Hand-over after a visit to a flip-chip packaging house.

They solder flip chips to substrate strips, then underfill them. Flux left under the chips spoils the underfill. They want an inline machine that washes, rinses and dries the strips, from magazine to magazine. We expect to sell about 20 a year.

**Work**
- Strips 240 × 95 mm, 0.2 to 1 mm thick at the edges, up to 4.5 mm over the chips.
- The top face may be touched only within 12 mm of the long edges.
- Magazines 244 × 105 × 150 mm, 20 slots at 6.35 mm.
- 160 strips an hour with at least 40 s of washing. Difficult products need 3.5 minutes, at lower output.
- The operator comes every 25 minutes at most. No magazine shelf above 1.4 m.
- Transport height 900 to 965 mm, the plant's standard.

**Cleaning**
- Deionised water at 60 °C, with up to 5% saponifier for washing. The wash bath is changed weekly.
- Last rinse in fresh deionised water, at most 2.5 L/min.
- Ready 45 minutes after switching on with full tanks.
- No visible water on strips that come out.

**Site**
- Clean room; filtered air over open strips.
- Space 4.3 m long, 1.85 m deep, 2.5 m high; at most 1.8 t filled.
- Comes in through a door 1.8 m wide and 2.2 m high.
- 400 V three-phase, 63 A. Deionised water G1/2, 0.5 MPa, 20 °C. Air G1/4, 0.5 MPa. Drains G1. Exhaust pipes 114.3 mm, 600 m³/h in all.

**Safety**
- EN 60204-1. Opening a door or lid over moving parts stops them.
- A jammed strip comes out without tools.

Price is middle of the market; a stopped line costs them more than the machine's last few per cent.

Our works is an ordinary special-machine builder: machining, sheet metal, welding, wiring and assembly, with outside suppliers for castings, mouldings, plastics, coating, glass, gears, circuit boards and standard components.

The designer's answer:

**How many lanes, and how long a tunnel**

I start with output. A 240 mm strip with a 60 mm gap takes 300 mm of belt. In one lane, 160 strips an hour need 0.8 m/min, and 40 s of washing then takes 533 mm. Two lanes run at 0.4 m/min and need 267 mm. Rinse and dryer scale the same way. The second lane costs only 120 mm of belt width, so I take two lanes on a 260 mm belt.

I give the wash zone 425 mm. At 0.5 m/min that is 51 s and 200 strips an hour; at 0.1 m/min it is 4.25 minutes for the difficult products. After it come a 110 mm isolation zone with an air knife pair, 305 mm of rinse, a blow-off zone and 917 mm of dryer. The tunnel is 2080 mm long.

A floor-standing control cabinet at the end of the line, 760 mm wide, would bring the length to about 4.6 m. I therefore put the control cabinet behind the loader and the power cabinet over the rear of the tunnel. Loader, tunnel and unloader are separate modules, so that each can be built apart and brought in by itself.

**Holding a strip that may hardly be touched**

The jets would throw a 0.2 mm strip about, so something must hold it down. A second belt at a fixed gap would have to absorb 0.8 mm of thickness spread, with a different force on every product. Instead, the upper belt hangs free between its wheels and rides on the strips through silicone studs 6.5 mm high, 6.5 mm in from the long edges. The belt weighs 7.5 kg over 4.16 m, so 240 mm of it lays 7.5/4.16 × 0.24 × 9.81 / 2 = 2.1 N on each of two strips, whatever their thickness. Twelve studs with 2 × 2 mm tips carry it. Only at the wheels, where the gap is fixed at 6 mm, are the studs squeezed, by 0.7 to 1.5 mm. I estimate 1.8 N of traction against 1.2 N from the jets. That margin is thin and must be tested.

The lower belt is open stainless wire, 2.5 mm at a pitch of 20 mm. It travels with the strip, so each wire shades the same line of the underside all the way. The flux lies under the chips on top, but these lines are shaded from the air knives too and can stay wet. That is open: the drying test must look at them, and if water shows, the wires need raised points under the strips. The upper belt's wires travel with the strip too, but they stand about 8 mm above it, so jets that lean reach the lines they shade.

Both belts turn on shafts 112 mm apart, coupled by two 56-tooth gears of module 2, so they run at one speed. A 200:1 gear motor drives them through a 15:30 chain. Gears, chain and ball bearings sit behind the chambers' back plate; in front the drive shafts run in PEEK bushes. Each idler can be drawn 16 mm, which takes up 32 mm of belt, more than one pitch.

**Magazines in and out**

Twenty slots need twenty heights, which an air cylinder cannot give, so the lift is a bought ball-screw axis with a braked servo. A second axis carries the magazine across to the shelves. It can also stop 120 mm over, so one elevator serves both lanes. The fork needs to stand between 815 mm, for the top slot, and 1240 mm, to clear the stops of the upper shelf. The 430 mm travel covers 812 to 1242 mm, with only 2 to 3 mm to spare at each end; the tolerances from deck to fork must be added up against that.

Four magazines queue on the lower shelf at 960 mm, pushed forward by a paddle. Finished ones go to the upper shelf at 1230 mm, where each pushes the row back; it holds five.

A finger pushes the strip into pinch rollers. Its air slide gives 55 N, which would crumple a thin strip that catches. I put the finger on a sprung slide that yields at 1.4 N and ends at 2.5 N: 0.0885 N/mm over 16 and 28 mm. A switch on it reverses the air slide before its 12 mm are used up. A free strip 0.5 mm thick buckles at about 3.4 N, but one of 0.2 mm at only 0.2 N, so the thinnest can still bend if it catches. Strips thinner than 0.5 mm therefore need a softer spring, below 0.2 N for the thinnest, and a push slow enough not to trip the switch at the start; whether that spring still carries the finger along is to be tested. The O-ring tyres stand 18.2 mm from their axis against a half pitch of 18 mm, so they grip even the thinnest strip. The loader's nip is 190 mm from the belts and the unloader's 220 mm, so a strip overlaps by 50 mm on its way in and by 20 mm on its way out. The 20 mm is less than the studs' pitch of 40 mm, so the last studs may lift off before the unloader's rollers grip. The upper belt must have studs on every wire, 20 mm apart; squeezed at the last wheels, they hold on for a few millimetres past them, so that one pair always has the strip. That handover must then be tested.

**Two baths that must not mix**

Fresh water could cascade from rinse to wash, but 2 L/min into about 90 L would halve the saponifier in 31 minutes (90 × ln 2 / 2). The rinse tank therefore has its own overflow to the drain, and a weir partition separates the two zones.

The tanks hold about 90 L each. With 9 kW they heat from 20 to 60 °C in 28 minutes; 180 L would take 56. The fresh water alone takes 2/60 × 4.19 × 40 = 5.6 kW, so a 6 kW heater would leave almost nothing for losses. I estimate that the rinse needs 8.3 of its 9 kW.

Three wash racks carry 12 flat-jet nozzles of 3.3 L/min at 0.5 MPa, 40 L/min in all. Some lean 20° forward, some back, some stand straight, to reach under the chips from both ends. The nearest ones are 43.5 mm from the strip, where a 110° fan is 124 mm wide, enough for 95. The pump gives 0.7 MPa. Lift and hoses take an estimated 0.03 and a spent filter 0.17, which leaves exactly 0.5 with no reserve, so filters must be changed on time.

The spray bars are solid 25 mm rod, gun-drilled 12 mm. The 6.5 mm wall holds the taper threads without welded bosses.

**Drying, and keeping steam out of the handlers**

Each of two blowers feeds four knife slots of 0.8 × 277 mm. At 190 m³/h the air leaves at 60 m/s. The dryer's 4 kW heater lifts its air by about 63 K. Extraction is set to 500 m³/h, against 380 blown in; the difference is drawn in past the silicone curtains at entry and exit. Fan filter units blow clean air down through both handlers.

**Materials and making**

Twenty a year pays for no moulds or dies. The tanks and chambers are 304 stainless, laser-cut, bent and TIG-welded, except for the dryer's hood, which is coated steel. They have PEEK, PVDF, EPDM, FKM and silicone for bearings, guides and seals. Saponifiers with amines can attack PVDF and FKM, so both must be checked against the buyer's at 60 °C before release. The water hoses are lined with PTFE, and the wet lid has a glass pane. The 1.8 m PVDF tracks are fixed in the middle and slotted elsewhere, as heat lengthens them by several millimetres.

The bases are welded from 40 and 50 mm square tube with 3 mm walls. M5 and M6 threads in those walls engage only 0.5 to 0.6 diameters, so they get reduced torque. Above the bases the handlers have cages of 40 mm slotted aluminium profile, whose slots take windows, covers and hinges. Most covers are 1.5 mm coated steel. Decks, forks and roller cheeks are cut or milled from 6061 plate. Pumps, blowers, axes, filters, belts, valves and electrics are bought, except for a small circuit board of our own in each handler.

**Getting it together, and getting a strip out**

The frame is welded and coated, then takes the leak tray, tanks and pumps. The chambers are welded as one and leak-tested before they go on. Shafts, belts and drive follow, then knives, blowers, spray racks, mains, rear bay, lids and power cabinet. The handlers are built apart and bolted on with two M8 each; the control cabinet, drains and panels come last.

The lid openings are 904 and 842 mm long with 167 mm between them, so a 240 mm strip that lies inside the tunnel always shows in one. The upper belt has joints every 520 mm that unclip by hand. Spray racks come out through the rear hatch on hand screws and quick couplings.

**Check against the brief**

- Strips and magazines: sizes met, as 4.5 mm over the chips passes the belts' 6 mm gap, 95 mm the 96 mm lanes and 244 mm the 248 mm inside the shelves; grip on 0.2 and 1 mm edges to be tested, as are the finger's force on the thinnest strip and the handover to the unloader.
- Touching: met at the rollers, whose tyres reach 8 mm in from the edge, 8.5 with the lane's play. The studs reach 7.5 mm in, but nothing guides a strip sideways in the tunnel, so its drift there is to be tested.
- Output: the belts carry 200 an hour with 51 s of washing; whether a magazine can be changed in the 18 s between strips at 200 an hour is to be tested. Long wash: met, 4.25 minutes.
- Operator interval: met; 80 queued strips last 30 minutes at 160 an hour. But the magazines are changed through the handlers' guarded doors, and the contactors that these drop also feed pumps, blowers, heaters and belts. Each visit therefore stops the whole line with strips in the tunnel, which costs output and is the weakest point for this customer. Each door must stop only its own handler and the belts, whose intake a hand can reach from the loader; pumps, blowers and heaters must run on. The belts' stops still cost output: at 200 an hour 80 strips take 24 minutes, which leaves 6 of the 30 for the visits to both handlers.
- Shelf height: met, 1230 mm. Transport height: met, 950 mm.
- Water at 60 °C: to be tested, with little heater reserve in the rinse; the fresh water of the last rinse is sprayed unheated, at 20 °C, and needs an in-line heater of about 6 kW, which leaves 8.3 − 5.6 = 2.7 kW for the rinse tank's own. Weekly bath, dryness and cleaning under the chips: to be tested.
- Fresh water: met, four nozzles of 0.5 L/min. Warm-up: 28 minutes before losses, to be tested.
- Filtered air: provided, but the filters stand over the shelves and not over the lanes; particle count there to be tested. The filters must move over the lanes, and the count be taken at the shelves too. Only the loader has an ioniser, so strips may arrive charged in the unloader, which must get one too.
- Space: met with the doors shut, 3.83 × 1.64 × 2.23 m. Open, the handlers' doors reach about 0.7 m beyond each end and the cabinets' doors 0.6 to 0.7 m to the rear, more than the space allows, so clear floor is needed there. Can the buyer keep it free? If not, these doors must slide or lift off. Mass: about 1.5 t filled, an estimate to be weighed.
- Door: met once the loader's light tower is unscrewed; the tunnel is 1.92 m high, and no module is deeper than 1.64 m, against the door's 1.8 m.
- Supply: met on estimate; 31 kW is 45 A at unity power factor, about 52 A in practice. The fresh water's heater would make it 61 A, too near 63 A for an estimate, so while it runs the two tank heaters, of 13 A each, must take turns: 52 − 13 + 9 = 48 A. The wash's estimated 3.5 kW and the rinse's 2.7 kW need only 6.2 of one heater's 9 kW. Water, air and exhaust connections: met, with G1/2, G1/4 and 114.3 mm. Drains: G1 on both tanks, but missed on the leak tray, whose drain is G1/2 and needs an adapter. Extraction: 500 m³/h, to be set at the dampers.
- Safety: door and lid switches drop two contactors; stopping times and EN 60204-1 are to be tested. The lower service panels open by hand onto hot tanks and have no switch; their knobs must give way to key locks.
- Jammed strip: in the tunnel, lids and upper belt open without tools. Hand access there, and to the rollers through the handlers' doors, is to be tested. At 20 + 63 = 83 °C the dryer can burn a hand, so its lid must stay locked until unheated air has cooled the metal inside.
- Price: not costed; parts and hours must be added up and compared with the market's middle before release.

**Bent strips, hot metal and a line that stops**

The model that follows doesn't yet have the changes that I ask for above. All of them hold up its release, except the drain's adapter, and so does the buyer's answer on the doors.

design.py (build123d, millimetres) builds the pieces and their assembly, and ends with product, the parts list, where each made piece names the folder of its shop programs. Its other words: bodies: what moves as one, the first standing still; joins: how the copies of a body hold; joints: a tree, each at 0 in the pose drawn; stops: copies that meet at the end of a range; couples: gears, screws, belts and cables; springs: their two ends; order: each copy with the way it comes from, and how far; show: about six seconds of the product at work; yearly: how many are made in a year; spec: the ratings, loads, sizes and flows of such a product; drives: what moves each axis; tools: tool points with their payload; harnesses: wires and cables with their ends, holds and runs, cut to length; fills: oil, gas, sand, potting or vacuum in a vessel, not drawn. Part 1 of 10:

FILE: design.py
"""Inline flux cleaner for package substrates: loader, washing and drying tunnel, unloader.

The work runs toward +x. Contents: sizes, helpers, places and screw patterns, the pieces, the assembly in its order, the wiring.
"""
import math
from contextlib import contextmanager
from functools import cache

from build123d import *


# ---------------------------------------------------------------- main sizes
BASE_Z, WAIST_Z, ROOF_Z = 105, 800, 1615  # underside of the handlers, top of all bases, top of the handlers
BACK_Y = 1505  # rear face of cabinets and tunnel
HANDLERS, LOADER_W, UNLOADER_W, HANDLER_D = ("Loader", "Unloader"), 760, 835, 1180
MODULE_GAP, TUNNEL_L = 5, 2080
TUNNEL_X0 = LOADER_W + MODULE_GAP
TUNNEL_X1 = TUNNEL_X0 + TUNNEL_L
UNLOADER_X = TUNNEL_X1 + MODULE_GAP
PASS_Z, LINE_Y, LANE_PITCH = 950, 405, 120  # underside of the strips (board line height), middle of the two lanes
SKIN, SHEET, WINDOW_T = 1.5, 2, 5  # covers, load-bearing sheet, windows

# ---------------------------------------------------------------- the work
STRIP_L, STRIP_W, STRIP_T = 240, 95, 0.5
MAG_L, MAG_W, MAG_H = 244, 105, 150
SLOTS, SLOT_PITCH, SLOT_FIRST, SLOT_H = 20, 6.35, 14, 3
SLOT_AT_PASS = 10  # the slot that stands at pass height

# ---------------------------------------------------------------- handler frames and covers
TUBE, TUBE_WALL = 40, 3
DECK_Z, DECK_T = 680, 10  # top of the mechanism deck
RAIL_ZS = (BASE_Z + TUBE / 2, DECK_Z - DECK_T - TUBE / 2, WAIST_Z - TUBE / 2)
RAIL_BOLTS = 400  # pitch of the two M6 in each rail along x
SIDE_SCREW_YS = (180, HANDLER_D / 2, HANDLER_D - 180)
TIE_YS = (385, HANDLER_D - 385)  # bolts between the modules
PAD, PAD_T, FOOT_IN = 120, 10, 80
PROFILE, PROFILE_LIP, PROFILE_SLOT, PROFILE_DEEP, PROFILE_CORE = 40, 4.5, 8.2, 12.2, 6.8  # slot 8 profile
POST_Y = 390  # post between the control panel and the door
CAGE_H = ROOF_Z - SHEET - WAIST_Z
COVER_H = WAIST_Z - BASE_Z - 1
VENT_Z, VENT_D, VENT_DX, VENT_DZ, VENT_MARGIN = 719, 8, 12, 14, 50
PULL_Z, PULL_W, PULL_H, PULL_CUT = 470, 120, 52, (108, 40)
PULL_IN_FRONT, PULL_IN_END = 165, 187
DOOR_Y0, DOOR_Y1, DOOR_H, DOOR_Z, DOOR_PANE_T = 413, 1137, 756, 1184, 8
DOOR_HINGE_PITCH, DOOR_HANDLE_PITCH, DOOR_SWITCH_PITCH, DOOR_OPEN = 584, 112, 44, 110
DOOR_HANDLE_SEAT = 6  # under its screws' heads
DOOR_HINGE = dict(length=76, width=80, t=6, barrel=14, across=43, along=48, stop=DOOR_OPEN)
FFU, FFU_NECK, FFU_H, FFU_Y = 560, 62, 126, 826
FFU_XS = (322, 432)  # on the loader, on the unloader
FFU_HOLES, FFU_THREAD, TOWER_HOLES, TOWER_BASE_T = (400, 512), 14, 36, 6  # both are screwed on from under the roof
TOWER_AT, TOWER_D, TOWER_POLE, TOWER_CABLE_D = (122, 60), 60, 20, 5.2
TOWER_LEVELS = (296, 394, 445, 496, 547, 615)  # above the roof: body, green, amber, red, buzzer, top
SCREEN_AT, SCREEN, SCREEN_CUT, SCREEN_VIEW = (209, 1447), (208, 158), (197, 141), (154, 116)
CONTROL_CUT = ((98, 322), (1288, 1545))  # opening for the control plate: y, z
BUTTON_Z, BUTTON_YS, STOP_Y = 1329, (290, 259, 228), 150
WINDOW_STOP_AT = (621, 1032)
UNLOADER_STOP_Y, REAR_STOP_AT = 300, (2010, 1050)  # beside the unloader's door; on the tunnel's service side: x, z
READER_AT, READER_HOLE, READER_CABLE_D = (100, 1100), (107, 1278), 4.5
FAN_GLAND_AT = (108, 1058)
STAND_Z = 393  # underside of the loader's control cabinet
EYE_IN, EYE_Y = 24, 185
GUSSET, IONISER_AT, IONISER, IONISER_Z = 55, (275, 180), (230, 60, 55), 1440  # behind the windows

# ---------------------------------------------------------------- handler mechanisms
MAG_XS = (500, 290)  # middle of the magazines: loader, unloader
LEAD, AXIS_W, AXIS_INSIDE, AXIS_H, AXIS_WEB, MOTOR_Z = 5, 86, 62, 31, 10, -86
SLIDER_L, SLIDER_TOP, SLIDER_HOLES = 80, 33, 46
SHELF_WAY, OVERTRAVEL = 240, 10  # from the front lane to the shelves; spare at each end, for teaching
TRAVERSE = dict(name="Traverse", travel=SHELF_WAY + 2 * OVERTRAVEL, screws=(40, 220), motor=98, turn=0)
LIFT = dict(name="Lift", travel=430, screws=(60, 480), motor=136, turn=180)
TABLE_Y, TABLE_W, PLATE_T, COLUMN_T = 150, 130, 12, 30
TABLE_TOP = DECK_Z + AXIS_H + SLIDER_TOP + PLATE_T
FORK_Z = PASS_Z - SLOT_FIRST - SLOT_AT_PASS * SLOT_PITCH
FORK_LOW, FORK_T, LIFT_PLATE_H, LIFT_SLIDER_Z = 812, 10, 172, 50
MAG_FRONT = LINE_Y - LANE_PITCH / 2 - MAG_W / 2
COLUMN_Y = MAG_FRONT - PLATE_T - SLIDER_TOP
CLAMP_STROKE, PADDLE_STROKE, PUSH_STROKE, FINGER_DROP = 10, 400, 50, 5
CLAMP_RESERVE = 5  # stroke that is left when the pad lands on the magazine
SHELF_ZS, SHELF_Y0, SHELF_L, SHELF_W = (960, 1230), 535, 585, 250
SHELF_LIP, SHELF_STOP, SHELF_PASS = 14, 7, 10  # heights of its rim, of its front stops, and at which a magazine is carried over them
PORTAL_YS, PORTAL_W, PORTAL_T, QUEUE_Z = (700, 1100), 310, 10, 880
PICK_Y = MAG_FRONT + SHELF_WAY  # front of the first magazine on a shelf
NIP_OFF, ROLLER_D, CHEEK_Y, CHEEK_W = 155, 36, 125, 44
NIP_XS = (MAG_XS[0] + NIP_OFF, MAG_XS[1] - NIP_OFF)
TYRE_YS = [lane * LANE_PITCH / 2 + edge * 41 for lane in (-1, 1) for edge in (-1, 1)]
FEED_MOTOR_Y = -177
BEARING_BORE, BEARING_D, BEARING_W = 8, 22, 7  # 608
BEARING_TIGHT, BEARING_SLIP, BEARING_FLOAT = 0.004, 0.01, 0.2  # journals k5; the outer rings slide in seats H7, with end play
ROLLER_SHAFT, ROLLER_DISC_W, ROLLER_LEAD, TYRE_CORD = 12, 6, 0.4, 3
TYRE_ROOT, TYRE_GROOVE = 30.8, 1  # a tyre's seat and its depth; the tyre presses on the feed roller even with no strip
DRIVE_END, DRIVE_PLAY, DRIVE_FLAT = 26, 0.02, (0.5, 10)
LANE_XS, LANE_ZS, LANE_FLOOR, FINGER_GROOVE, FINGER_SLOT_X = (-27, 100), (-11, 4), -0.3, (16, -6.5), 24
LANE_NOSE, LANE_RAMP = -10, 30  # the lanes' end toward the tunnel is bevelled: height of its edge, angle
SENSOR_D, SENSOR_PITCH, STRIP_SENSOR_X, MAG_SENSOR_AT = 8, 1, -18, (55, 35)
STRIP_RUN = UNLOADER_X + MAG_XS[1] - MAG_XS[0]  # from magazine to magazine
FINGER_XS = (MAG_XS[0] - MAG_L / 2 - 4, MAG_XS[1] - STRIP_L / 2 - PUSH_STROKE)  # finger tips at rest
FINGER_L, COMB_Z, RISER_X, SLIDE_X, SLIDE_H, DROP_H = 66, -48, -56, -22, 30, 41  # places from the finger tips
RISER_W, RISER_WAIST, PADDLE_W, PADDLE_T = 50, 26, 130, 4
JAM_WAY, JAM_H, JAM_XS, JAM_LUG = 12, 14, (-22, 10), 6  # the sprung slide under a comb: stroke, height, its table's ends, its rear stop
JAM_WIRE, JAM_COIL, JAM_COILS, JAM_FREE, JAM_FITTED = 0.4, 5, 26, 59, 43

# ---------------------------------------------------------------- tunnel, outside
FRONT_Y, SKIRT_Z, EAVE_Z, RIDGE_Z, SLOPE = 205, 130, 1185, 1267, 13
RIDGE_Y = FRONT_Y + (RIDGE_Z - EAVE_Z) / math.tan(math.radians(SLOPE))
SEAM_X, DRY_X = 1352, 1928  # between the first two panels; between wet chamber and dryer
PANEL_D, LOCK_Z, SIGHT_Z, SIGHT = 20, 704, 478, (50, 258)
# A service panel: ends, pulls and locks, sight slot
PANELS = {"Wash panel": (TUNNEL_X0, SEAM_X, (1062,), 921), "Rinse panel": (SEAM_X, DRY_X, (1640,), 1450), "Dryer panel": (DRY_X, TUNNEL_X1, (2113, 2660), None)}
PANEL_REST_IN, LUG_T, SIGHT_T = 200, 3, 3
CAM_W, CAM_YS, CAM_EDGE, CAM_RAMP = 20, (-10, 36), 0.6, 22  # a lock's cam; thickness of its edges, angle of its lead-ins
LOCK_D, LOCK_FLATS, LOCK_L, LOCK_PLAY = 19, 16, 20, 0.2  # a lock's shank, M19 x 1 with two flats, in a double-D hole
WET_LID_X, WET_LID_L, WET_LID_W, WET_LID_S, LID_TOP = 1346, 940, 276, 140, 12  # its middle lies WET_LID_S up the slope
WET_HINGE_PITCH, WET_HANDLE, LATCH_PITCH, LATCH_Z, WET_OPEN = 440, 332, 816, 1171, 85
DRY_LID_X, DRY_LID_L, DRY_LID_Y0, DRY_HINGE_Y = 2386, 900, 297, 930
DRY_HINGE_PITCH, DRY_HANDLE, DRY_HANDLE_S, DRY_OPEN = 350, 244, 135, 80
GUARD_S, GUARD_T = 232, 1  # the perforated sheet on the dryer lid
RIB, RIB_R, HINGE_BEAM_YS, HINGE_BEAM_H = 12, 12, (875, 995), 40  # the lid's ribs; the channel under its hinges
LID_HINGE = dict(length=160, width=70, t=6, barrel=18, across=44, along=100)
WET_HOOD_Y, DRY_HOOD_Y = 640, 1000  # rear edges
STACK_XS, STACK_Y, STACK_D = (949, 1475, 1825), 1000, 114.3  # 100A pipe
COLLAR_Z, COLLAR_TURN, DAMPER_TOP, STACK_TOP = 1392, -30, 1487, 1847
POWER_X, POWER_Y, POWER_W, POWER_TOP = 2210, 1100, 630, 1915
COOLER = ((18, 458), (615, 1082), 28)  # raised cover on the power cabinet: x, z, depth

# ---------------------------------------------------------------- tunnel, inside
BEAM = 50
BEAM_YS = (FRONT_Y + PANEL_D + BEAM / 2, BACK_Y - SHEET - BEAM / 2)
BEAM_ZS = (SKIRT_Z + BEAM / 2, WAIST_Z - BEAM / 2)
END_XS = (TUNNEL_X0 + BEAM / 2, TUNNEL_X1 - BEAM / 2)
MID_X, MID_Y, CROSS_L = sum(END_XS) / 2, sum(BEAM_YS) / 2, BEAM_YS[1] - BEAM_YS[0] - BEAM
CASTOR_PAD, CASTOR_PAD_T, JACK_IN, CASTOR_IN, CASTOR_HOLES = 165, 12, 25, 105, 70
BAY_DECK_T, WALL_FLANGE, WALL_Y0, WALL_SCREW_IN = 3, 20, 580, 12
NUT_STRIP_W, NUT_STRIP_T, NUT_STRIP_END = 15, 5, 25
BAY_Z = WAIST_Z + BAY_DECK_T
WALL_SCREW_YS, FLOOR_SCREW_Y = (MID_Y - 200, MID_Y + 200, MID_Y + 540), 350
WALL_T, INSIDE_W = 5, 300  # the two plates that carry the conveyor
INNER_Y0, INNER_Y1 = LINE_Y - INSIDE_W / 2, LINE_Y + INSIDE_W / 2
PORT_Y = INNER_Y1 + WALL_T  # rear face of the back plates
FLOOR_Z, FLOOR_FALL, DRAIN_Y, DRAIN_D, DRAIN_L = 822, 2, 495, 88.9, 115
SLEEVE_L, SLEEVE_DROP, SLEEVE_WALL, BASKET_D, BASKET_H = 100, 75, 4, 170, 55  # a drain's sliding sleeve, and the basket that it dips into
PARTITION_XS = (925, 1350, 1460, 1765)  # entry | wash | isolation | rinse | blow-off
RAIL_BEARER_X, FRONT_PLATE_ZS = 2410, (845, 968)  # the wet front plate ends at the tracks, so that a hand gets to the belts from the lid
IDLER_HORN, PLATE_NOSE, PLATE_PLAY = (133, 1075), 10, 1  # its tall end: length, top; its lead-in; its play in the partitions, with twice as much above
PASSAGE, CURTAIN_SLIT, CURTAIN_T = (228, 16), 224, 1  # for the strips: in the end walls, in the curtains over them
SLIT_TOP, ENTRY_SILL, EXIT_SILL = 6, -1.5, -5  # the curtains' lips, from pass height; a thin strip droops as it leaves the belts
BELT_W, BELT_T, BELT_GAP, BELT_PITCH, WHEEL_D, SHAFT_D = 260, 3, 6, 20, 100, 20
LINK_W, HEAVY_LINK_W = 10, 20  # the rows of links of the carrying belt, and of the hold-down belt
STUD_H, STUD_FOOT, STUD_TIP, LEDGE_Z = 6.5, 5, 2, BELT_GAP / 2 - 1  # the latter's studs; its ledge, from the middle of the track
STUD_RIDE = STUD_H + STRIP_T - BELT_GAP  # on a strip, the hold-down belt rides so much higher than its wheels lead it
RETURN_XS, RETURN_W, RETURN_H, RETURN_HOOK, RETURN_NOSE = (910, 2560), 12, 8, (2.5, 2), 45  # rails under the belts' return runs
SHAFT_PLAY, JOURNAL_PLAY, JOURNAL_L = 0.04, 0.15, 16  # in hubs and bearings; in the front bush
BUSH_T, BUSH_SUNK = 15, 4
IDLER_BORE, IDLER_JOURNAL_L, IDLER_PLAY, IDLER_WHEEL_T = 16, 14, 0.5, 10
BLOCK_XS, BLOCK_H, TONGUE, TONGUE_R, WAY_DEEP, DRAW_DEEP = (-44, 18), 40, (36, 30), 5, 5, 28  # an idler's bearing block and its way
WHEEL_T, WHEEL_HUB, WHEEL_L = 12, 38, 26
WHEEL_TIP, WIRE_GAP, WIRE_D = 105, 4, 2.5  # the teeth stand between the belt's cross wires, which seat on WHEEL_D
SHAFT_XS = (TUNNEL_X0 + 80, TUNNEL_X1 - 80)
NIP_Z = PASS_Z + BELT_GAP / 2
SHAFT_PITCH = WHEEL_D + 2 * BELT_T + BELT_GAP
SHAFT_Y, WHEEL_YS = INNER_Y0 + 2, (LINE_Y - 84, LINE_Y + 84)
GASKET_SHEET, GASKET_T = 2, 1.7  # EPDM of 40 Shore: as cut, and squeezed by 15%
FLANGE_T, BEARING_PLATE, BEARING_PLATE_T, BEARING_PLATE_R = 4, (148, 244), 10, 20
TAKE_UP, CHAIN_TAKE_UP = 16, 6  # travel of each idler, which takes up 32 of belt; travel of the belt motor
GEAR_T, GEAR_HUB, GEAR_BACKLASH, KEY_W, KEY_SUNK, KEYWAY_DEEP = 16, 44, 0.15, 6, 3.5, 2.8  # keyways to DIN 6885
GEAR_MODULE, GEAR_Y, CHAIN_Y, BELT_MOTOR_Y = 2, 612, 668, 700
GEAR_TEETH = SHAFT_PITCH // GEAR_MODULE
CHAIN_PITCH, CHAIN_ROLLER, CHAIN_LINKS, SPROCKET_TEETH, CHAIN_CENTRES = 9.525, 6.35, 52, (15, 30), 138.6  # 06B
GUARD_XS, GUARD_H, GUARD_FLANGE, GUARD_PLAY = (-215, 75), 276, 25, 4  # round the belt drive: from its shafts, above the deck
TRACK_W, TRACK_H, TRACK_BACK = 26, 22, (INSIDE_W - BELT_W) / 2 - 1
TRACK_GROOVE = (BELT_GAP / 2 - 0.4, BELT_GAP / 2 + BELT_T + 0.1)  # the carrying belt's, below the middle of the track
TRACK_XS, TRACK_SCREW_XS, TRACK_FIXED_X = (905, 2705), (950, 1380, 2243, 2638), 1808  # the front track: its ends, the screws in slots, the one that locates it
TRACK_SEAT, TRACK_SLIDE, TRACK_SLOTS = 11, 14, (6, 10)  # under the screws' heads; travel in the outer slots; widths for shank and head
WASH_XS, RINSE_XS, FRESH_X = (1010, 1130, 1250), (1512, 1612), 1712
KNIFE_PITCH, COLD_X, HOT_X = 435, 1840, 2475  # each blower feeds the knives at its x and those one pitch before
PORT_W, PORT_H, PORT_SCREWS, PORT_WINDOW, PORT_FOAM = 96, 222, (76, 40), (56, 76), 2.5  # two screws on a diagonal; the foam is squeezed by 32%
BAR_D, BAR_OFF, BAR_L, JET_TILT, HEADER = 22, 72, 244, 20, 30
SPRAY_D, SPRAY_BORE, SPRAY_END, R_EIGHTH, R_EIGHTH_PITCH = 25, 12, 10, 9.73, 0.907  # a spray bar; the nozzles' taper thread to ISO 7-1
JET_LEANS = (-1, 0, 1, -1, 1, 1)  # of each rack, 1 toward the entry: the first and the last of a zone aim at its middle
NOZZLE_YS = [LINE_Y + lane * LANE_PITCH / 2 for lane in (-1, 1)]
KNIFE_R, KNIFE_OFF, KNIFE_L, KNIFE_LIP, KNIFE_SLOT, KNIFE_TILT, PLENUM = 20, 66, 277, 22, 0.8, 15, 60
WATER_MAIN, MAIN_T, MAIN_BORE, MAIN_BORE_IN, MAIN_PORT_DEEP = 50, 40, 18, 26, 19
AIR_MAIN_Y, AIR_LINK_D = 920, 48.3  # the racks draw out in front of it
FILL_AT, DRAUGHT_AT = {"wash": (1325, 870), "rinse": (1730, 1085)}, (2120, 900)  # sockets in the back plate; a fill opens into the zone that has its tank's drain
TANK_W, TANK_D, TANK_H, TANK_Y, GAUGE_IN, OUTLET_IN = 480, 580, 458, 300, 60, 220
TANK_FLOOR, TANK_FALL = 30, 20  # the sides stand in the leak tray and hold the floor clear of it; it falls to the rear
HAND_HOLE_D, HAND_HOLE_L, HAND_HOLE_Z = 219, 20, 180  # in a tank's front wall, for the sludge
TANK_XS = [PANELS[name][3] - GAUGE_IN for name in ("Wash panel", "Rinse panel")]
TANKS = dict(zip(("wash", "rinse"), TANK_XS))
TRAY_Z, TRAY_H, PLINTH_H, PLINTH_T = SKIRT_Z + BEAM, 40, 40, 6
TRAY_L, TRAY_W, TRAY_TAIL = TUNNEL_L - 10, CROSS_L - 10, 35  # its tails lie on the end beams, outside its end walls
PLINTH_Z = TRAY_Z + SHEET + PLINTH_H
PUMP_Y, PUMP_AXIS, PUMP_OUT, PUMP_OUT_H, PUMP_FEET_Y = 1000, 90, 160, 90, 300
PIPE_D, G_HALF, G1, G2, AIR_D = 34, 20.96, 33.25, 59.61, 60.3
G_PITCH = {G_HALF: 1.814, G1: 2.309, G2: 2.309}  # pipe threads to ISO 228
RISER_Y, ELBOW_R, HOSE_LAP, BLOWER_OFF, BLOWER_PORT = 950, 75, 30, 165, (60, 294, 48)
AIR_JOINT_Z = 602
TRAP, TRAP_YS, TRAP_H, TRAP_BAFFLE_Y, TRAP_GAP = 212, (-130, 100), 165, -60, 48
DUCT_D, DUCT_OFF, DUCT_Z = STACK_D, 36, 1203
DRIP_D, DRIP_WALL, DRIP_R, DRIP_OFF = 12, 1.5, 24, -26  # a trap's drain
DRIP_Z, DRIP_LOOP_Y, DRIP_LOOP_Z = 1074, 915, 995  # its mouth in the back plate; the loop that holds its water seal
DAMPER_Z, DAMPER_D, SPINDLE_D, SPINDLE_HOLE, GROMMET_HOLE = 1447, 109.2, 8, 8.5, 12
SWITCH_NOSE, SWITCH_TAIL, SWITCH_GAP, SWITCH_LUG_T = 8.5, 26, 2, 5

# ---------------------------------------------------------------- electrics and air
MOUNT_T, MOUNT_BAR, MOUNT_BOLTS = 3, (440, 25, 15), 400  # a cabinet's plate, the two bars under it, the pitch of their screws
MOUNT_Y = SHEET + MOUNT_BAR[2] + MOUNT_T
DIN_W, DIN_WEB, DIN_H, DIN_T = 35, 27, 7.5, 1  # top-hat rail to EN 60715
MAINS, LOADS, SIGNALS = 16, 38, 60  # the three levels of a cabinet's wiring, above its rails
TRUNKING_W, TRUNKING_D, FINGER_PITCH = 60, 80, 12.5
CABLE_DUCT, CABLE_DUCT_L, CABLE_DUCT_Y, CABLE_SLOT = (120, 50), 2040, 1075, (60, 16)
CABLE_DUCT_Z = WAIST_Z - BEAM - CABLE_DUCT[1]
LOOM_Z, HOSE_Z, ON_DECK = CABLE_DUCT_Z + 19, CABLE_DUCT_Z + 7, DECK_Z + 7.5  # middles of what lies in the duct and on a deck
HOSE_Y, SIGNAL_Y, SERVO_Y, LOAD_Y = 1034, 1056, 1081, 1110  # side by side in the duct
TIE_HOLE, TIE_SPAN, FITTING_L = 5.5, 16, 12
STATION_X, BOARD_Y, ISLAND_Y = -55, 805, 935  # board and valves under a handler's shelves
BOARD, BOARD_T, BOARD_R, BOARD_Z, VALVE_PITCH = (160, 72), 1.6, 1, 12, 15
DRAG_X, DRAG_Y, DRAG_R, DRAG_PITCH, DRAG_LINKS, DRAG_BRACKET = 76, 120, 60, 31, 5, 30  # the bend starts at DRAG_Y
DRAG_OUTSIDE, DRAG_INSIDE = (48, 23), (37, 18)
DRAG_TOP_RUN, DRAG_CHEEK = 18, 8  # the straight end of the upper run, and the cheeks of the bracket that takes it
MAST_XS, MAST_TOP = (20, 120), 1290

# ---------------------------------------------------------------- materials and finishes
STEEL, DC01, SUS = "mild steel S235", "steel DC01", "stainless steel 304"
ALU, EXTRUSION, EPDM = "aluminium 6061-T6", "aluminium 6063-T6", "rubber EPDM"
CREAM, BRUSHED, ANODISED = "#e9e5c3 paint", "stainless steel", "aluminium"
BROWN, SMOKED, BLACK, RUBBER = "#2a1c14 smoked plastic", "#353230 smoked plastic", "black plastic", "black rubber"
PALE, IVORY, ZINC = "#dcdcd4 paint", "#ecebe2 plastic", "zinc steel"

# ================================================================ helpers
X, Y, Z = Vector(1, 0, 0), Vector(0, 1, 0), Vector(0, 0, 1)
HERE, FLIP, CUT = Location(), Rot(180, 0, 0), Mode.SUBTRACT
BOTH = (-1, 1)
CLEARANCE = {3: 3.4, 4: 4.5, 5: 5.5, 6: 6.6, 8: 9, 10: 11, 12: 13.5}
STANDARD = {"Cap": "ISO4762", "Button": "ISO7380", "Countersunk": "ISO10642", "Set": "ISO4026"}
HEADS = {"Cap": {3: 5.5, 4: 7, 5: 8.5, 6: 10, 8: 13, 10: 16, 12: 18}, "Button": {4: 7.6, 5: 9.5, 6: 10.5, 8: 14}, "Countersunk": {3: 6.72}}
PIECES = {}


def made(name, material, finish, **more):
    """Lists a piece that the shop makes."""
    PIECES[name] = {"folder": name.lower().replace(" ", "_").replace("-", "_"), "material": material, "finish": finish, **more}
    return cache


def bought(name, sold_as, material, finish, grams, **more):
    """Lists a bought unit, or one part of it."""
    PIECES[name] = {"bought": sold_as, "material": material, "finish": finish, "grams": grams, **more}
    return cache


def standard(name, sold_as, **more):
    """Lists a standard part."""
    PIECES[name] = {"bought": sold_as, **more}
    return cache


def threads(d, pitch, mouths, run, male=False):
    return [{"male": male, "d": d, "pitch": pitch, "from": list(Vector(p)), "to": list(Vector(p) + Vector(run))} for p in mouths]


def at(origin, z=Z, x=None):
    """The place at origin with its z axis, and if it matters its x axis, along the given ways."""
    return Location(Plane(origin, x_dir=x or (Y if abs(z.X) > 0.9 else X), z_dir=z))


def grid(dx, dy, z=0, x=0, y=0):
    """Corners of a rectangle dx by dy about (x, y); two points if one size is 0."""
    return sorted({(x + i * dx / 2, y + j * dy / 2, z) for i in BOTH for j in BOTH})


def rect(xs, ys, radius=0, mode=Mode.ADD):
    with Locations((sum(xs) / 2, sum(ys) / 2)):
        w, h = abs(xs[1] - xs[0]), abs(ys[1] - ys[0])
        RectangleRounded(w, h, radius, mode=mode) if radius else Rectangle(w, h, mode=mode)


def circles(d, points, mode=CUT):
    if points:
        with Locations(*[tuple(p)[:2] for p in points]):
            Circle(d / 2, mode=mode)


def about(size, middle=0):
    return middle - size / 2, middle + size / 2


def block(xs, ys, zs, mode=Mode.ADD):
    with Locations((sum(xs) / 2, sum(ys) / 2, sum(zs) / 2)):
        Box(*(abs(b - a) for a, b in (xs, ys, zs)), mode=mode)


def rod(d, z0, z1, places=(HERE,), mode=Mode.ADD):
    with Locations(*places), Locations((0, 0, (z0 + z1) / 2)):
        Cylinder(d / 2, abs(z1 - z0), mode=mode)


def bore(d, z0, z1, places=(HERE,)):
    rod(d, z0, z1, places, CUT)


def outline(points):
    """A flat face inside the points, facing +z."""
    face = Face(Wire.make_polygon([Vector(p) for p in points]))
    return face if face.normal_at().Z > 0 else Face(Wire.make_polygon([Vector(p) for p in points[::-1]]))


def perforated(face, hole, places):
    """The flat face with one more hole at each place."""
    return Face(face.outer_wire(), [*face.inner_wires(), *(place * hole for place in places)])


def staggered(columns, rows, dx, dy, x=0, y=0):
    """A grid about (x, y), and a second one in its gaps."""
    return [Pos(x + (i - (columns - k) / 2) * dx, y + (j - (rows - k) / 2) * dy) for k in (1, 2) for i in range(columns + 1 - k) for j in range(rows + 1 - k)]


def folded(points, t, inside=None):
    """Section of bent sheet: one face runs through the points, the metal lies to their left; the inside radius is t unless given."""
    near = [Vector(p) for p in points]
    ways = [(b - a).normalized() for a, b in zip(near, near[1:])]
    lefts = [Z.cross(way) for way in ways]
    far = [p + (a + b) * (t / (1 + a.dot(b))) for p, a, b in zip(near, lefts[:1] + lefts, lefts + lefts[-1:])]
    face = outline(near + far[::-1])
    for k, (a, b) in enumerate(zip(ways, ways[1:]), 1):
        outer, inner = (near[k], far[k]) if a.cross(b).Z > 0 else (far[k], near[k])
        for corner, radius in ((inner, inside or t), (outer, (inside or t) + t)):
            face = face.fillet_2d(radius, [min(face.vertices(), key=lambda v: (Vector(v) - corner).length)])
    return face


def tray(xs, ys, depth, t):
    """A sheet on z = 0 with four flanges folded up and its corners relieved."""
    with BuildPart() as part:
        for (a, b), (c, d), plane, way in ((xs, ys, Plane.XZ, -1), (ys, xs, Plane.YZ, 1)):
            with BuildSketch(plane.offset(way * (c + d) / 2)):
                add(folded([(a, depth), (a, 0), (b, 0), (b, depth)], t))
            extrude(amount=(d - c) / 2 - 2.5 * t, both=True)
    return part.part


def box_tube(size, wall, length):
    """Square tube along z, about the origin."""
    with BuildPart() as part:
        with BuildSketch():
            RectangleRounded(size, size, 1.5 * wall)
            RectangleRounded(size - 2 * wall, size - 2 * wall, wall / 2, mode=CUT)
        extrude(amount=length / 2, both=True)
    return part.part


def pipe(d, wall, length):
    """Round tube standing on z = 0."""
    with BuildPart() as part:
        with BuildSketch():
            Circle(d / 2)
            Circle(d / 2 - wall, mode=CUT)
        extrude(amount=length)
    return part.part


def flat(xs, ys, t, holes=(), windows=(), radius=0):
    """A flat piece on z = 0. holes: (diameter, points); windows: (xs, ys, corner radius)."""
    with BuildPart() as part:
        with BuildSketch():
            rect(xs, ys, radius)
            for d, points in holes:
                circles(d, points)
            for window in windows:
                rect(*window, mode=CUT)
        extrude(amount=t)
    return part.part


# Set screws, and those of pumps, blowers, motors, tracks and the lid's pane, take threadlocker; threads that reach water take sealant.
# Threads in 3 mm walls engage only 0.5 to 0.6 diameters: M5 is tightened to 2.5 N m there, M6 to 4 N m, half of what makes them yield.
class Screws:
    """Like screws, each at the middle of the face that it bears on, with its head toward out."""

    def __init__(self, kind, m, length, points, out=Z, frame=HERE):
        self.kind, self.m, self.length = kind, m, length
        self.name = f"{kind} screw M{m}x{length}"
        self.seats = [frame * at(p, out) for p in points]

    def each(self):
        """Each screw by itself, and its point."""
        return [(Screws(self.kind, self.m, self.length, [(0, 0, 0)], frame=seat), seat.position) for seat in self.seats]

    def seen_from(self, place):
        return [place.inverse() * seat for seat in self.seats]

    def clear(self, place=HERE, sunk=0):
        """Clearance holes in the piece that lies at place; sunk: depth of a counterbore."""
        bore(CLEARANCE[self.m], -self.length, 0, self.seen_from(place))
        if sunk:
            bore(HEADS[self.kind][self.m] + 1, 0, sunk, self.seen_from(place))
        if self.kind == "Countersunk":
            rim = HEADS[self.kind][self.m] / 2
            with Locations(*self.seen_from(place)):
                Cone(self.m / 2, rim, rim - self.m / 2, align=(Align.CENTER, Align.CENTER, Align.MAX), mode=CUT)

    def slots(self, place, travel):
        """As clear, but the piece can shift by travel along x."""
        with BuildSketch(*map(Plane, self.seen_from(place))) as slots:
            SlotCenterToCenter(travel, CLEARANCE[self.m])
        extrude(slots.sketch, amount=-self.length, mode=CUT)

    def tap(self, place=HERE):
        """Tapped holes in the piece that lies at place, running on past the tips."""
        bore(self.m, -self.length - self.m / 2, 0, self.seen_from(place))


def slope_z(y, above=0):
    """Height of the tunnel's sloping top at y, or of a plane that lies square above it."""
    return EAVE_Z + (y - FRONT_Y) * math.tan(math.radians(SLOPE)) + above / math.cos(math.radians(SLOPE))


# ================================================================ standard parts
@cache
def make_screw(kind, m, length):
    top = {"Cap": m, "Button": 0.55 * m}.get(kind, 0)
    with BuildPart() as screw:
        rod(m, -length, 0)
        if kind == "Cap":
            rod(HEADS[kind][m], 0, top)
        elif kind != "Set":
            rim = HEADS[kind][m] / 2
            with BuildSketch(Plane.XZ):
                add(outline([(0, 0), (rim, 0), (rim, 0.2 * top), (0.8 * rim, 0.65 * top), (0.45 * rim, top), (0, top)] if top else [(0, 0), (rim, 0), (0, -rim)]))
            revolve(axis=Axis.Z)
        with BuildSketch(Plane.XY.offset(top)):
            RegularPolygon({"Cap": 0.46, "Set": 0.29}.get(kind, 0.35) * m, 6)
        extrude(amount=-0.4 * m, mode=CUT)
    return screw.part


def hex_nut(m, flats, height):
    with BuildPart() as nut:
        with BuildSketch():
            RegularPolygon(flats / 2, 6, major_radius=False)
            Circle(m / 2, mode=CUT)
        extrude(amount=height)
    return nut.part


@standard("Nut M5", "ISO4032 M5", material=SUS)
def make_nut_m5():
    return hex_nut(5, 8, 4.7)


@standard("Nut M12", "ISO4032 M12", material=SUS)
def make_nut_m12():
    return hex_nut(12, 18, 10.8)


@standard("Nut M16", "ISO4032 M16")
def make_nut_m16():
    return hex_nut(16, 24, 14.8)


def earth_screw(m, length):
    with BuildPart() as screw:
        with Locations((0, 0, 1)):
            add(make_screw("Button", m, length))
        rod(2 * m, 0, 1)
    return screw.part


def earthing(name, m, length):
    """Lists a screw that takes only an earth wire. Its seat and thread are masked when the piece is coated."""
    return bought(name, f"earthing screw M{m} x {length} with captive toothed washer", SUS, BRUSHED, {5: 3, 6: 5}[m], threads=threads(m, {5: 0.8, 6: 1}[m], [(0, 0, 0)], Z * (1 - length), male=True))


@earthing("Cover earth screw", 5, 12)
def make_cover_earth_screw():
    return earth_screw(5, 12)


@earthing("Earth screw", 6, 16)
def make_earth_screw():
    return earth_screw(6, 16)


@bought("Grommet", "rubber grommet for hole 12, bore 7.5, sheet 2", EPDM, "light grey rubber", 1)
def make_grommet():
    with BuildPart() as grommet:
        rod(17, 0, 2)
        rod(GROMMET_HOLE, -SHEET, 0)
        rod(14, -SHEET - 1.5, -SHEET)
        bore(7.5, -5, 3)
    return grommet.part


def gland(mouth, flats=24):
    """A cable gland that ends at mouth, on a unit that is being built."""
    with Locations(mouth * Pos(0, 0, -flats)):
        add(hex_nut(flats / 3, flats, 0.7 * flats))
    rod(0.8 * flats, -flats, 0, [mouth])


def edge_guard(size):
    """A rubber frame that lines a cut-out of that size in load-bearing sheet."""
    with BuildPart() as guard:
        for lip, z0, z1 in ((4, 0, 2), (0, -SHEET, 0), (1, -SHEET - 1.5, -SHEET)):
            with BuildSketch(Plane.XY.offset(z0)):
                RectangleRounded(size[0] + 2 * lip, size[1] + 2 * lip, 10 + lip)
                RectangleRounded(size[0] - 5, size[1] - 5, 7.5, mode=CUT)
            extrude(amount=z1 - z0)
    return guard.part


TIES, SLOTS_FOR, LOOMS = {}, {}, []  # filled by the wiring: the places of ties and passages in each piece, and all harnesses


def cable_holes(name, square=Z, slot_along=X):
    """Two holes for each cable tie, and a slot for each cable that passes, in the flat piece that is being built."""
    for tie in TIES.get(name, ()):
        across = tie.z_axis.direction.cross(square)
        bore(TIE_HOLE, -20, 20, [at(tie.position + across * off, square) for off in about(TIE_SPAN)])
    for point in SLOTS_FOR.get(name, ()):
        with BuildSketch(Plane(point, x_dir=slot_along, z_dir=square)) as slot:
            SlotOverall(*CABLE_SLOT)
        extrude(slot.sketch, amount=4, both=True, mode=CUT)


@bought("Slot nut", "T-slot nut for profile, slot 8, M5, steel", "mild steel", ZINC, 10, threads=threads(5, 0.8, [(0, 0, 1.2)], (0, 0, -7.6)))
def make_slot_nut():
    with BuildPart() as nut:
        with BuildSketch(Plane.YZ):
            add(outline([(0, 1.2), (3.9, 1.2), (3.9, 0), (6.75, 0), (6.75, -4), (4.35, -6.4), (0, -6.4)]))
            mirror(about=Plane.YZ)
        extrude(amount=8, both=True)
        bore(5, -7, 2)
    return nut.part


@standard("Bearing inner ring", "BEARING 608")
def make_bearing_inner_ring():
    return pipe(12.5, 2.25, BEARING_W)


@standard("Bearing outer ring", "BEARING 608")
def make_bearing_outer_ring():
    return pipe(BEARING_D, 4.7, BEARING_W)


@bought("Roller tyre", "O-ring 28 x 3, EPDM 50 Shore", EPDM, RUBBER, 0.8)
def make_roller_tyre():
    """Drawn as it grips its groove, stretched by 10%, but with its cord not thinned to 2.8"""
    with BuildPart() as tyre:
        Torus((TYRE_ROOT + TYRE_CORD) / 2, TYRE_CORD / 2)
    return tyre.part


FOOT = "levelling foot M16 x 100, plastic base 75, 800 kg"


@bought("Foot stud", FOOT, "zinc steel", ZINC, 220, threads=threads(16, 2, [(0, 0, 48)], (0, 0, 100), male=True))
def make_foot_stud():
    with BuildPart() as stud:
        rod(16, 20, 148)
        with BuildSketch(Plane.XY.offset(36)):
            RegularPolygon(12, 6, major_radius=False)
        extrude(amount=12)
    return stud.part


@bought("Foot base", FOOT, "pa6", BLACK, 130)
def make_foot_base():
    with BuildPart() as base:
        rod(75, 0, 36)
        fillet(base.edges().sort_by(Axis.Z)[-1], 22)
        fillet(base.edges().sort_by(Axis.Z)[0], 4)
        bore(16, 20, 36)
    return base.part


@bought("Jack foot", "levelling bolt M20 x 120, steel base 75, 1500 kg", "zinc steel", ZINC, 850, threads=threads(20, 2.5, [(0, 0, 40)], (0, 0, 120), male=True))
def make_jack_foot():
    with BuildPart() as foot:
        with BuildSketch(Plane.XZ) as section:
            add(outline([(0, 0), (37.5, 0), (37.5, 18), (16, 26), (10, 26), (10, 160), (0, 160)]))
            fillet(section.vertices().group_by(Axis.X)[-1], 4)
        revolve(axis=Axis.Z)
        with BuildSketch(Plane.XY.offset(26)):
            RegularPolygon(13, 6, major_radius=False)
        extrude(amount=14)
    return foot.part


@standard("Nut M20", "ISO4032 M20")
def make_nut_m20():
    return hex_nut(20, 30, 18)


CASTOR = "heavy swivel castor 75 x 50, nylon wheel, plate 90 x 90 with four screws M8 x 16, 400 kg"
CASTOR_AXLE = at((28, 0, -74), Y)


@bought("Castor fork", CASTOR, "zinc steel", ZINC, 900, threads=threads(8, 1.25, grid(CASTOR_HOLES, CASTOR_HOLES), (0, 0, 11), male=True))
def make_castor_fork():
    with BuildPart() as fork:
        add(flat(about(90), about(90), -5, radius=8))
        with Locations(*[at(p, -Z) for p in grid(CASTOR_HOLES, CASTOR_HOLES, -5)]):
            add(make_screw("Cap", 8, 16))
        rod(76, -24, -5)
        for side in BOTH:
            with BuildSketch(Plane.XZ.offset(side * 28)):
                add(outline([(-24, -22), (26, -22), (41, -70), (38, -85), (20, -87), (-22, -42)]))
            extrude(amount=2, both=True)
        rod(12, -30, 30, [CASTOR_AXLE])
        rod(19, 30, 37, [CASTOR_AXLE, CASTOR_AXLE * FLIP])
    return fork.part


@bought("Castor wheel", CASTOR, "pa6", BLACK, 240)
def make_castor_wheel():
    with BuildPart() as wheel:
        rod(75, -25, 25)
        fillet(wheel.edges().filter_by(GeomType.CIRCLE), 5)
        bore(12, -25, 25)
    return wheel.part


@bought("Eye bolt", "eye bolt DIN580 M12, 340 kg, steel C15E", "forged steel C15E", PALE, 163, threads=threads(12, 1.75, [(0, 0, 0)], (0, 0, -20.5), male=True))
def make_eye_bolt():
    with BuildPart() as bolt:
        rod(12, -20.5, 0)
        rod(30, 0, 8)
        with Locations(at((0, 0, 29), Y)):
            Torus(22, 5)
    return bolt.part


def hinge_holes(sizes, side):
    return grid(sizes["along"], 0, sizes["t"], y=side * sizes["across"] / 2)


def hinge_leaf(sizes, fixed):
    """A leaf of a surface hinge whose pin runs along x; the fixed leaf lies at +y and carries the pin, and heels that stop the open door."""
    length, t, r, side = sizes["length"], sizes["t"], sizes["barrel"] / 2, 1 if fixed else -1
    pin = at((0, 0, r), X)
    knuckles = [(-length / 2, -length / 4), (length / 4, length / 2)] if fixed else [about(length / 2 - 0.4)]
    with BuildPart() as leaf:
        add(flat(about(length), (side * 1.5 * r, side * sizes["width"] / 2), t, [(5.5, hinge_holes(sizes, side))], radius=3))
        for knuckle in knuckles:
            rod(2 * r, *knuckle, [pin])
            block(knuckle, (0, side * (1.5 * r + 3)), (0, t))
            if fixed:
                with Locations(Pos(0, 0, r) * Rot(-sizes["stop"], 0, 0)):
                    block(knuckle, (-r, 0), (-r, 0))
        rod(6, *about(length), [pin]) if fixed else bore(6.1, *about(length), [pin])
    return leaf.part


@bought("Recessed pull", "recessed pull 120 x 52, snap-in, for sheet 1.5", "ABS", "#eedcb8 plastic", 32)
def make_recessed_pull():
    w, h = (size - 0.2 for size in PULL_CUT)
    with BuildPart() as pull:
        add(flat(about(PULL_W), about(PULL_H), 4, radius=5))
        chamfer(pull.edges().group_by(Axis.Z)[-1], 2)
        add(flat(about(w), about(h), -22, radius=3))
        with BuildSketch(Plane.YZ):  # barbs
            for side in BOTH:
                add(outline([(side * h / 2, -SKIN), (side * (h / 2 + 0.7), -SKIN), (side * h / 2, -7)]))
        extrude(amount=20, both=True)
        with BuildSketch(Plane.XY.offset(4)):
            RectangleRounded(w - 4, h - 4, 4)
        extrude(amount=-24, mode=CUT)
    return pull.part


LOCK = "quarter-turn lock 19 with detent, chrome; its insert is a knob, or a key-retaining cylinder on the isolator's trapped key"


@bought("Lock housing", LOCK, "zinc", "chrome", 35, threads=threads(LOCK_D, 1, [(0, 0, 0)], (0, 0, -LOCK_L), male=True))
def make_lock_housing():
    with BuildPart() as housing:
        with BuildSketch(Plane.XZ):
            add(outline([(6, 3), (12, 3), (14, 0), (LOCK_D / 2, 0), (LOCK_D / 2, -LOCK_L), (6, -LOCK_L)]))
        revolve(axis=Axis.Z)
        for side in BOTH:
            block((side * LOCK_FLATS / 2, side * LOCK_D), about(LOCK_D), (-LOCK_L, 0), CUT)
    return housing.part


@bought("Lock nut", "serrated nut M19 x 1 for a quarter-turn lock, 22 across flats", "mild steel", ZINC, 5, threads=threads(LOCK_D, 1, [(0, 0, 0)], (0, 0, 5)))
def make_lock_nut():
    return hex_nut(LOCK_D, 22, 5)


def lock_hole():
    """Its flats take the torque of key and detent."""
    with BuildSketch(mode=Mode.PRIVATE) as hole:
        Circle((LOCK_D + LOCK_PLAY) / 2)
        Rectangle(LOCK_FLATS + LOCK_PLAY, 2 * LOCK_D, mode=Mode.INTERSECT)
    return hole.sketch


def lock_spindle():
    """With its square and thread for the cam, on a lock that is being built."""
    rod(11.9, -23, 3)
    block(about(6), about(6), (-26, -23))
    bore(4, -26, -16)


@bought("Lock knob", LOCK, "zinc", "chrome", 40, threads=threads(4, 0.7, [(0, 0, -26)], (0, 0, 10)))
def make_lock_knob():
    with BuildPart() as knob:
        rod(22, 3, 15)
        chamfer(knob.edges().group_by(Axis.Z)[-1], 2)
        block(about(2), about(12), (12, 15), CUT)
        lock_spindle()
    return knob.part


# The cabinets' interlock: the one key leaves the isolator only when that is off, and leaves a door's lock only when that is locked.
@bought("Key lock barrel", LOCK, "zinc", "chrome", 25, threads=threads(4, 0.7, [(0, 0, -26)], (0, 0, 10)))
def make_key_lock_barrel():
    with BuildPart() as barrel:
        rod(17, 3, 5)
        lock_spindle()
        block(about(2), about(8), (-14, 5), CUT)  # keyway
    return barrel.part


@made("Lock cam", SUS, BRUSHED)
def make_lock_cam():
    """The ramps on its edges draw a door onto its seal"""
    with BuildPart() as cam:
        add(flat(about(CAM_W), CAM_YS, LUG_T, windows=[(about(6.2), about(6.2))], radius=6))
        run = (LUG_T - CAM_EDGE) / math.tan(math.radians(CAM_RAMP))
        with BuildSketch(Plane.XZ):
            for side in BOTH:
                add(outline([(side * CAM_W / 2, CAM_EDGE), (side * CAM_W / 2, LUG_T), (side * (CAM_W / 2 - run), LUG_T)]))
        extrude(amount=CAM_YS[1], both=True, mode=CUT)
    return cam.part


# ================================================================ handler bases: welded tube
def base_leg(height):
    """A corner leg, with the covers' threads in its two outer faces."""
    with BuildPart() as leg:
        add(box_tube(TUBE, TUBE_WALL, height))
        bore(5, 0, TUBE, [at((0, 0, z), way) for z in about(height - TUBE) for way in (-X, -Y)])
    return leg.part


def base_rail(width):
    """A rail along x, with threads on top for the deck or the cage, and for an earth screw between them."""
    with BuildPart() as rail:
        add(box_tube(TUBE, TUBE_WALL, width - 2 * TUBE))
        bore(6, 0, TUBE, [at((0, 0, z), Y) for z in (0, *about(RAIL_BOLTS))])
    return rail.part


@made("Base leg", STEEL, CREAM)
def make_base_leg():
    return base_leg(WAIST_Z - BASE_Z)


@made("Cabinet leg", STEEL, CREAM)
def make_cabinet_leg():
    """A rear leg of the loader, through whose head the cabinet's tie passes; on the other side it stands end for end."""
    with BuildPart() as leg:
        add(make_base_leg())
        bore(CLEARANCE[8], 0, TUBE, [at((0, 0, z), -Y) for z in about(WAIST_Z - BASE_Z - TUBE)])
    return leg.part


@made("Stand leg", STEEL, CREAM)
def make_stand_leg():
    return base_leg(STAND_Z - BASE_Z)


@made("Loader base rail", STEEL, CREAM)
def make_loader_base_rail():
    return base_rail(LOADER_W)


@made("Unloader base rail", STEEL, CREAM)
def make_unloader_base_rail():
    return base_rail(UNLOADER_W)


@made("Base side rail", STEEL, CREAM)
def make_base_side_rail():
    with BuildPart() as rail:
        add(box_tube(TUBE, TUBE_WALL, HANDLER_D - 2 * TUBE))
        bore(5, 0, TUBE, [at((0, 0, y - HANDLER_D / 2), X) for y in SIDE_SCREW_YS])
        bore(14.2, 0, TUBE, [at((0, 0, y - HANDLER_D / 2), X) for y in TIE_YS])
    return rail.part


TIE_BOSS_D, TIE_SPIGOT, TIE_SPIGOT_L = 24, 14, 16


@made("Tie boss", STEEL, CREAM)
def make_tie_boss():
    with BuildPart() as boss:
        rod(TIE_SPIGOT, -TIE_SPIGOT_L, 0)
        chamfer(boss.edges().sort_by(Axis.Z)[0], 0.5)
        rod(TIE_BOSS_D, 0, MODULE_GAP)
        bore(8, -TIE_SPIGOT_L, MODULE_GAP)
    return boss.part


STAND_RAIL_L = BACK_Y - TUBE - HANDLER_D


@made("Stand rail", STEEL, CREAM)
def make_stand_rail():
    with BuildPart() as rail:
        add(box_tube(TUBE, TUBE_WALL, STAND_RAIL_L))
        bore(5, 0, TUBE, [at((0, 0, z), X) for z in about(STAND_RAIL_L - TUBE)])
        bore(6, 0, TUBE, [at((0, 0, 0), Y)])
    return rail.part


@made("Foot pad", STEEL, CREAM)
def make_foot_pad():
    return flat((0, PAD), (0, PAD), PAD_T, [(16, [(FOOT_IN, FOOT_IN)])], radius=4)


# ================================================================ cages and doors: slotted profile
@cache
def profile_section():
    face = PROFILE / 2
    under, floor = face - PROFILE_LIP, face - PROFILE_DEEP
    half = [(PROFILE_SLOT / 2, face), (PROFILE_SLOT / 2, under), (10, under), (10, under - 3), (5, floor)]
    with BuildSketch() as section:
        Rectangle(PROFILE, PROFILE)
        with PolarLocations(0, 4):
            add(outline(half + [(-x, y) for x, y in half[::-1]]), mode=CUT)
        with GridLocations(30, 30, 2, 2):
            Rectangle(5.5, 5.5, mode=CUT)
        tips = section.vertices().sort_by_distance((0, 0, 0))
        fillet(tips[:-4], 0.5)
        fillet(section.vertices().sort_by_distance((0, 0, 0))[-4:], 3)
        Circle(PROFILE_CORE / 2, mode=CUT)
    return section.sketch


def profile_post(length, ways):
    """An upright, with holes through which a key reaches the rails' screws."""
    with BuildPart() as post:
        extrude(profile_section(), amount=length / 2, both=True)
        bore(7, -PROFILE, PROFILE, [at((0, 0, z), way) for z in about(length - PROFILE) for way in ways])
    return post.part


def profile_rail(length, bolted_down=False):
    """A rail between two uprights, tapped M8 in both ends."""
    with BuildPart() as rail:
        extrude(profile_section(), amount=length / 2, both=True)
        bore(8, length / 2 - 20, length / 2, [HERE, FLIP])
        if bolted_down:
            places = [at((0, 0, z), Y) for z in about(RAIL_BOLTS)]
            bore(6.6, -PROFILE, PROFILE, places)
            bore(HEADS["Cap"][6] + 1, PROFILE / 2 - PROFILE_LIP, PROFILE, places)  # the heads pass the lips
    return rail.part


CAGE_BAYS = {"Cage short rail": (PROFILE, POST_Y - PROFILE / 2), "Cage lintel": (POST_Y + PROFILE / 2, HANDLER_D - PROFILE), "Cage long rail": (PROFILE, HANDLER_D - PROFILE)}
DOOR_RAIL_L = DOOR_Y1 - DOOR_Y0 - 2 * PROFILE

@made("Cage post", EXTRUSION, ANODISED)
def make_cage_post():
    return profile_post(CAGE_H, (X, Y))


@made("Loader cage rail", EXTRUSION, ANODISED)
def make_loader_cage_rail():
    return profile_rail(LOADER_W - 2 * PROFILE, bolted_down=True)


@made("Unloader cage rail", EXTRUSION, ANODISED)
def make_unloader_cage_rail():
    return profile_rail(UNLOADER_W - 2 * PROFILE, bolted_down=True)


@made("Cage short rail", EXTRUSION, ANODISED)
def make_cage_short_rail():
    return profile_rail(POST_Y - 1.5 * PROFILE)


@made("Cage lintel", EXTRUSION, ANODISED)
def make_cage_lintel():
    return profile_rail(HANDLER_D - POST_Y - 1.5 * PROFILE)


@made("Cage long rail", EXTRUSION, ANODISED)
def make_cage_long_rail():
    return profile_rail(HANDLER_D - 2 * PROFILE)


@made("Door stile", EXTRUSION, ANODISED)
def make_door_stile():
    return profile_post(DOOR_H, (Y,))


@made("Door rail", EXTRUSION, ANODISED)
def make_door_rail():
    return profile_rail(DOOR_RAIL_L)


def nut_bar(length, xs):
    return flat(about(length), about(13), -5, [(5, [(x, 0) for x in xs])])  # stands in an upright's slot


@made("Cover nut bar", STEEL, ZINC)
def make_cover_nut_bar():
    return nut_bar(CAGE_H - 2, (0, *about(CAGE_H - PROFILE)))


@made("Hinge nut bar", STEEL, ZINC)
def make_hinge_nut_bar():
    return nut_bar(DOOR_HINGE_PITCH + DOOR_HINGE["length"], [x for middle in about(DOOR_HINGE_PITCH) for x in about(DOOR_HINGE["along"], middle)])


@made("Short nut bar", STEEL, ZINC)
def make_short_nut_bar():
    return nut_bar(DOOR_HANDLE_PITCH + 16, (*about(DOOR_HANDLE_PITCH), *about(DOOR_SWITCH_PITCH)))  # for a door's handle, or its switch


@made("Door pane", "acrylic", SMOKED)
def make_door_pane():
    return flat(about(DOOR_RAIL_L + 22), (0, DOOR_H - 2 * PROFILE + 23), DOOR_PANE_T)  # stands in the slots


@bought("Corner bracket", "die-cast corner bracket set 55 x 55 x 36 for slot 8, with captive fasteners", "aluminium", ANODISED, 95)
def make_corner_bracket():
    with BuildPart() as bracket:
        with BuildSketch(Plane.XZ):
            rect((0, GUSSET), (0, GUSSET))
            circles(2 * (GUSSET - 7), [(GUSSET, GUSSET)])
        extrude(amount=18, both=True)
        block((7, GUSSET), about(28), (7, GUSSET), CUT)
        with Locations(at((30, 0, 0), Z), at((0, 0, 30), X, Z)):  # a screw and a slot nut in each leg
            rod(13, 7, 11)
            rod(8, -PROFILE_LIP, 0)
            block(about(16), about(13.5), (-PROFILE_LIP - 4, -PROFILE_LIP))
    return bracket.part


DOOR_HINGE_UNIT = "profile hinge 76 x 80, stop at 110 degrees, black"


@bought("Door hinge fixed leaf", DOOR_HINGE_UNIT, "zinc die-cast", "black paint", 120)
def make_door_hinge_fixed_leaf():
    return hinge_leaf(DOOR_HINGE, fixed=True)


@bought("Door hinge moving leaf", DOOR_HINGE_UNIT, "zinc die-cast", "black paint", 105)
def make_door_hinge_moving_leaf():
    return hinge_leaf(DOOR_HINGE, fixed=False)


@bought("Door handle", "bridge handle 112, black polyamide, for M5", "PA6-GF30", BLACK, 70)
def make_door_handle():
    half = DOOR_HANDLE_PITCH / 2
    with BuildPart() as handle:
        with BuildSketch(Plane.XZ) as side:
            rect((-half - 10, half + 10), (0, 58))
            fillet(side.vertices().group_by(Axis.Y)[-1], 26)
            rect((10 - half, half - 10), (-20, 42), 12, CUT)
        extrude(amount=11, both=True)
        bore(5.5, 0, DOOR_HANDLE_SEAT, grid(DOOR_HANDLE_PITCH, 0))
        bore(10, DOOR_HANDLE_SEAT, 60, grid(DOOR_HANDLE_PITCH, 0))
    return handle.part
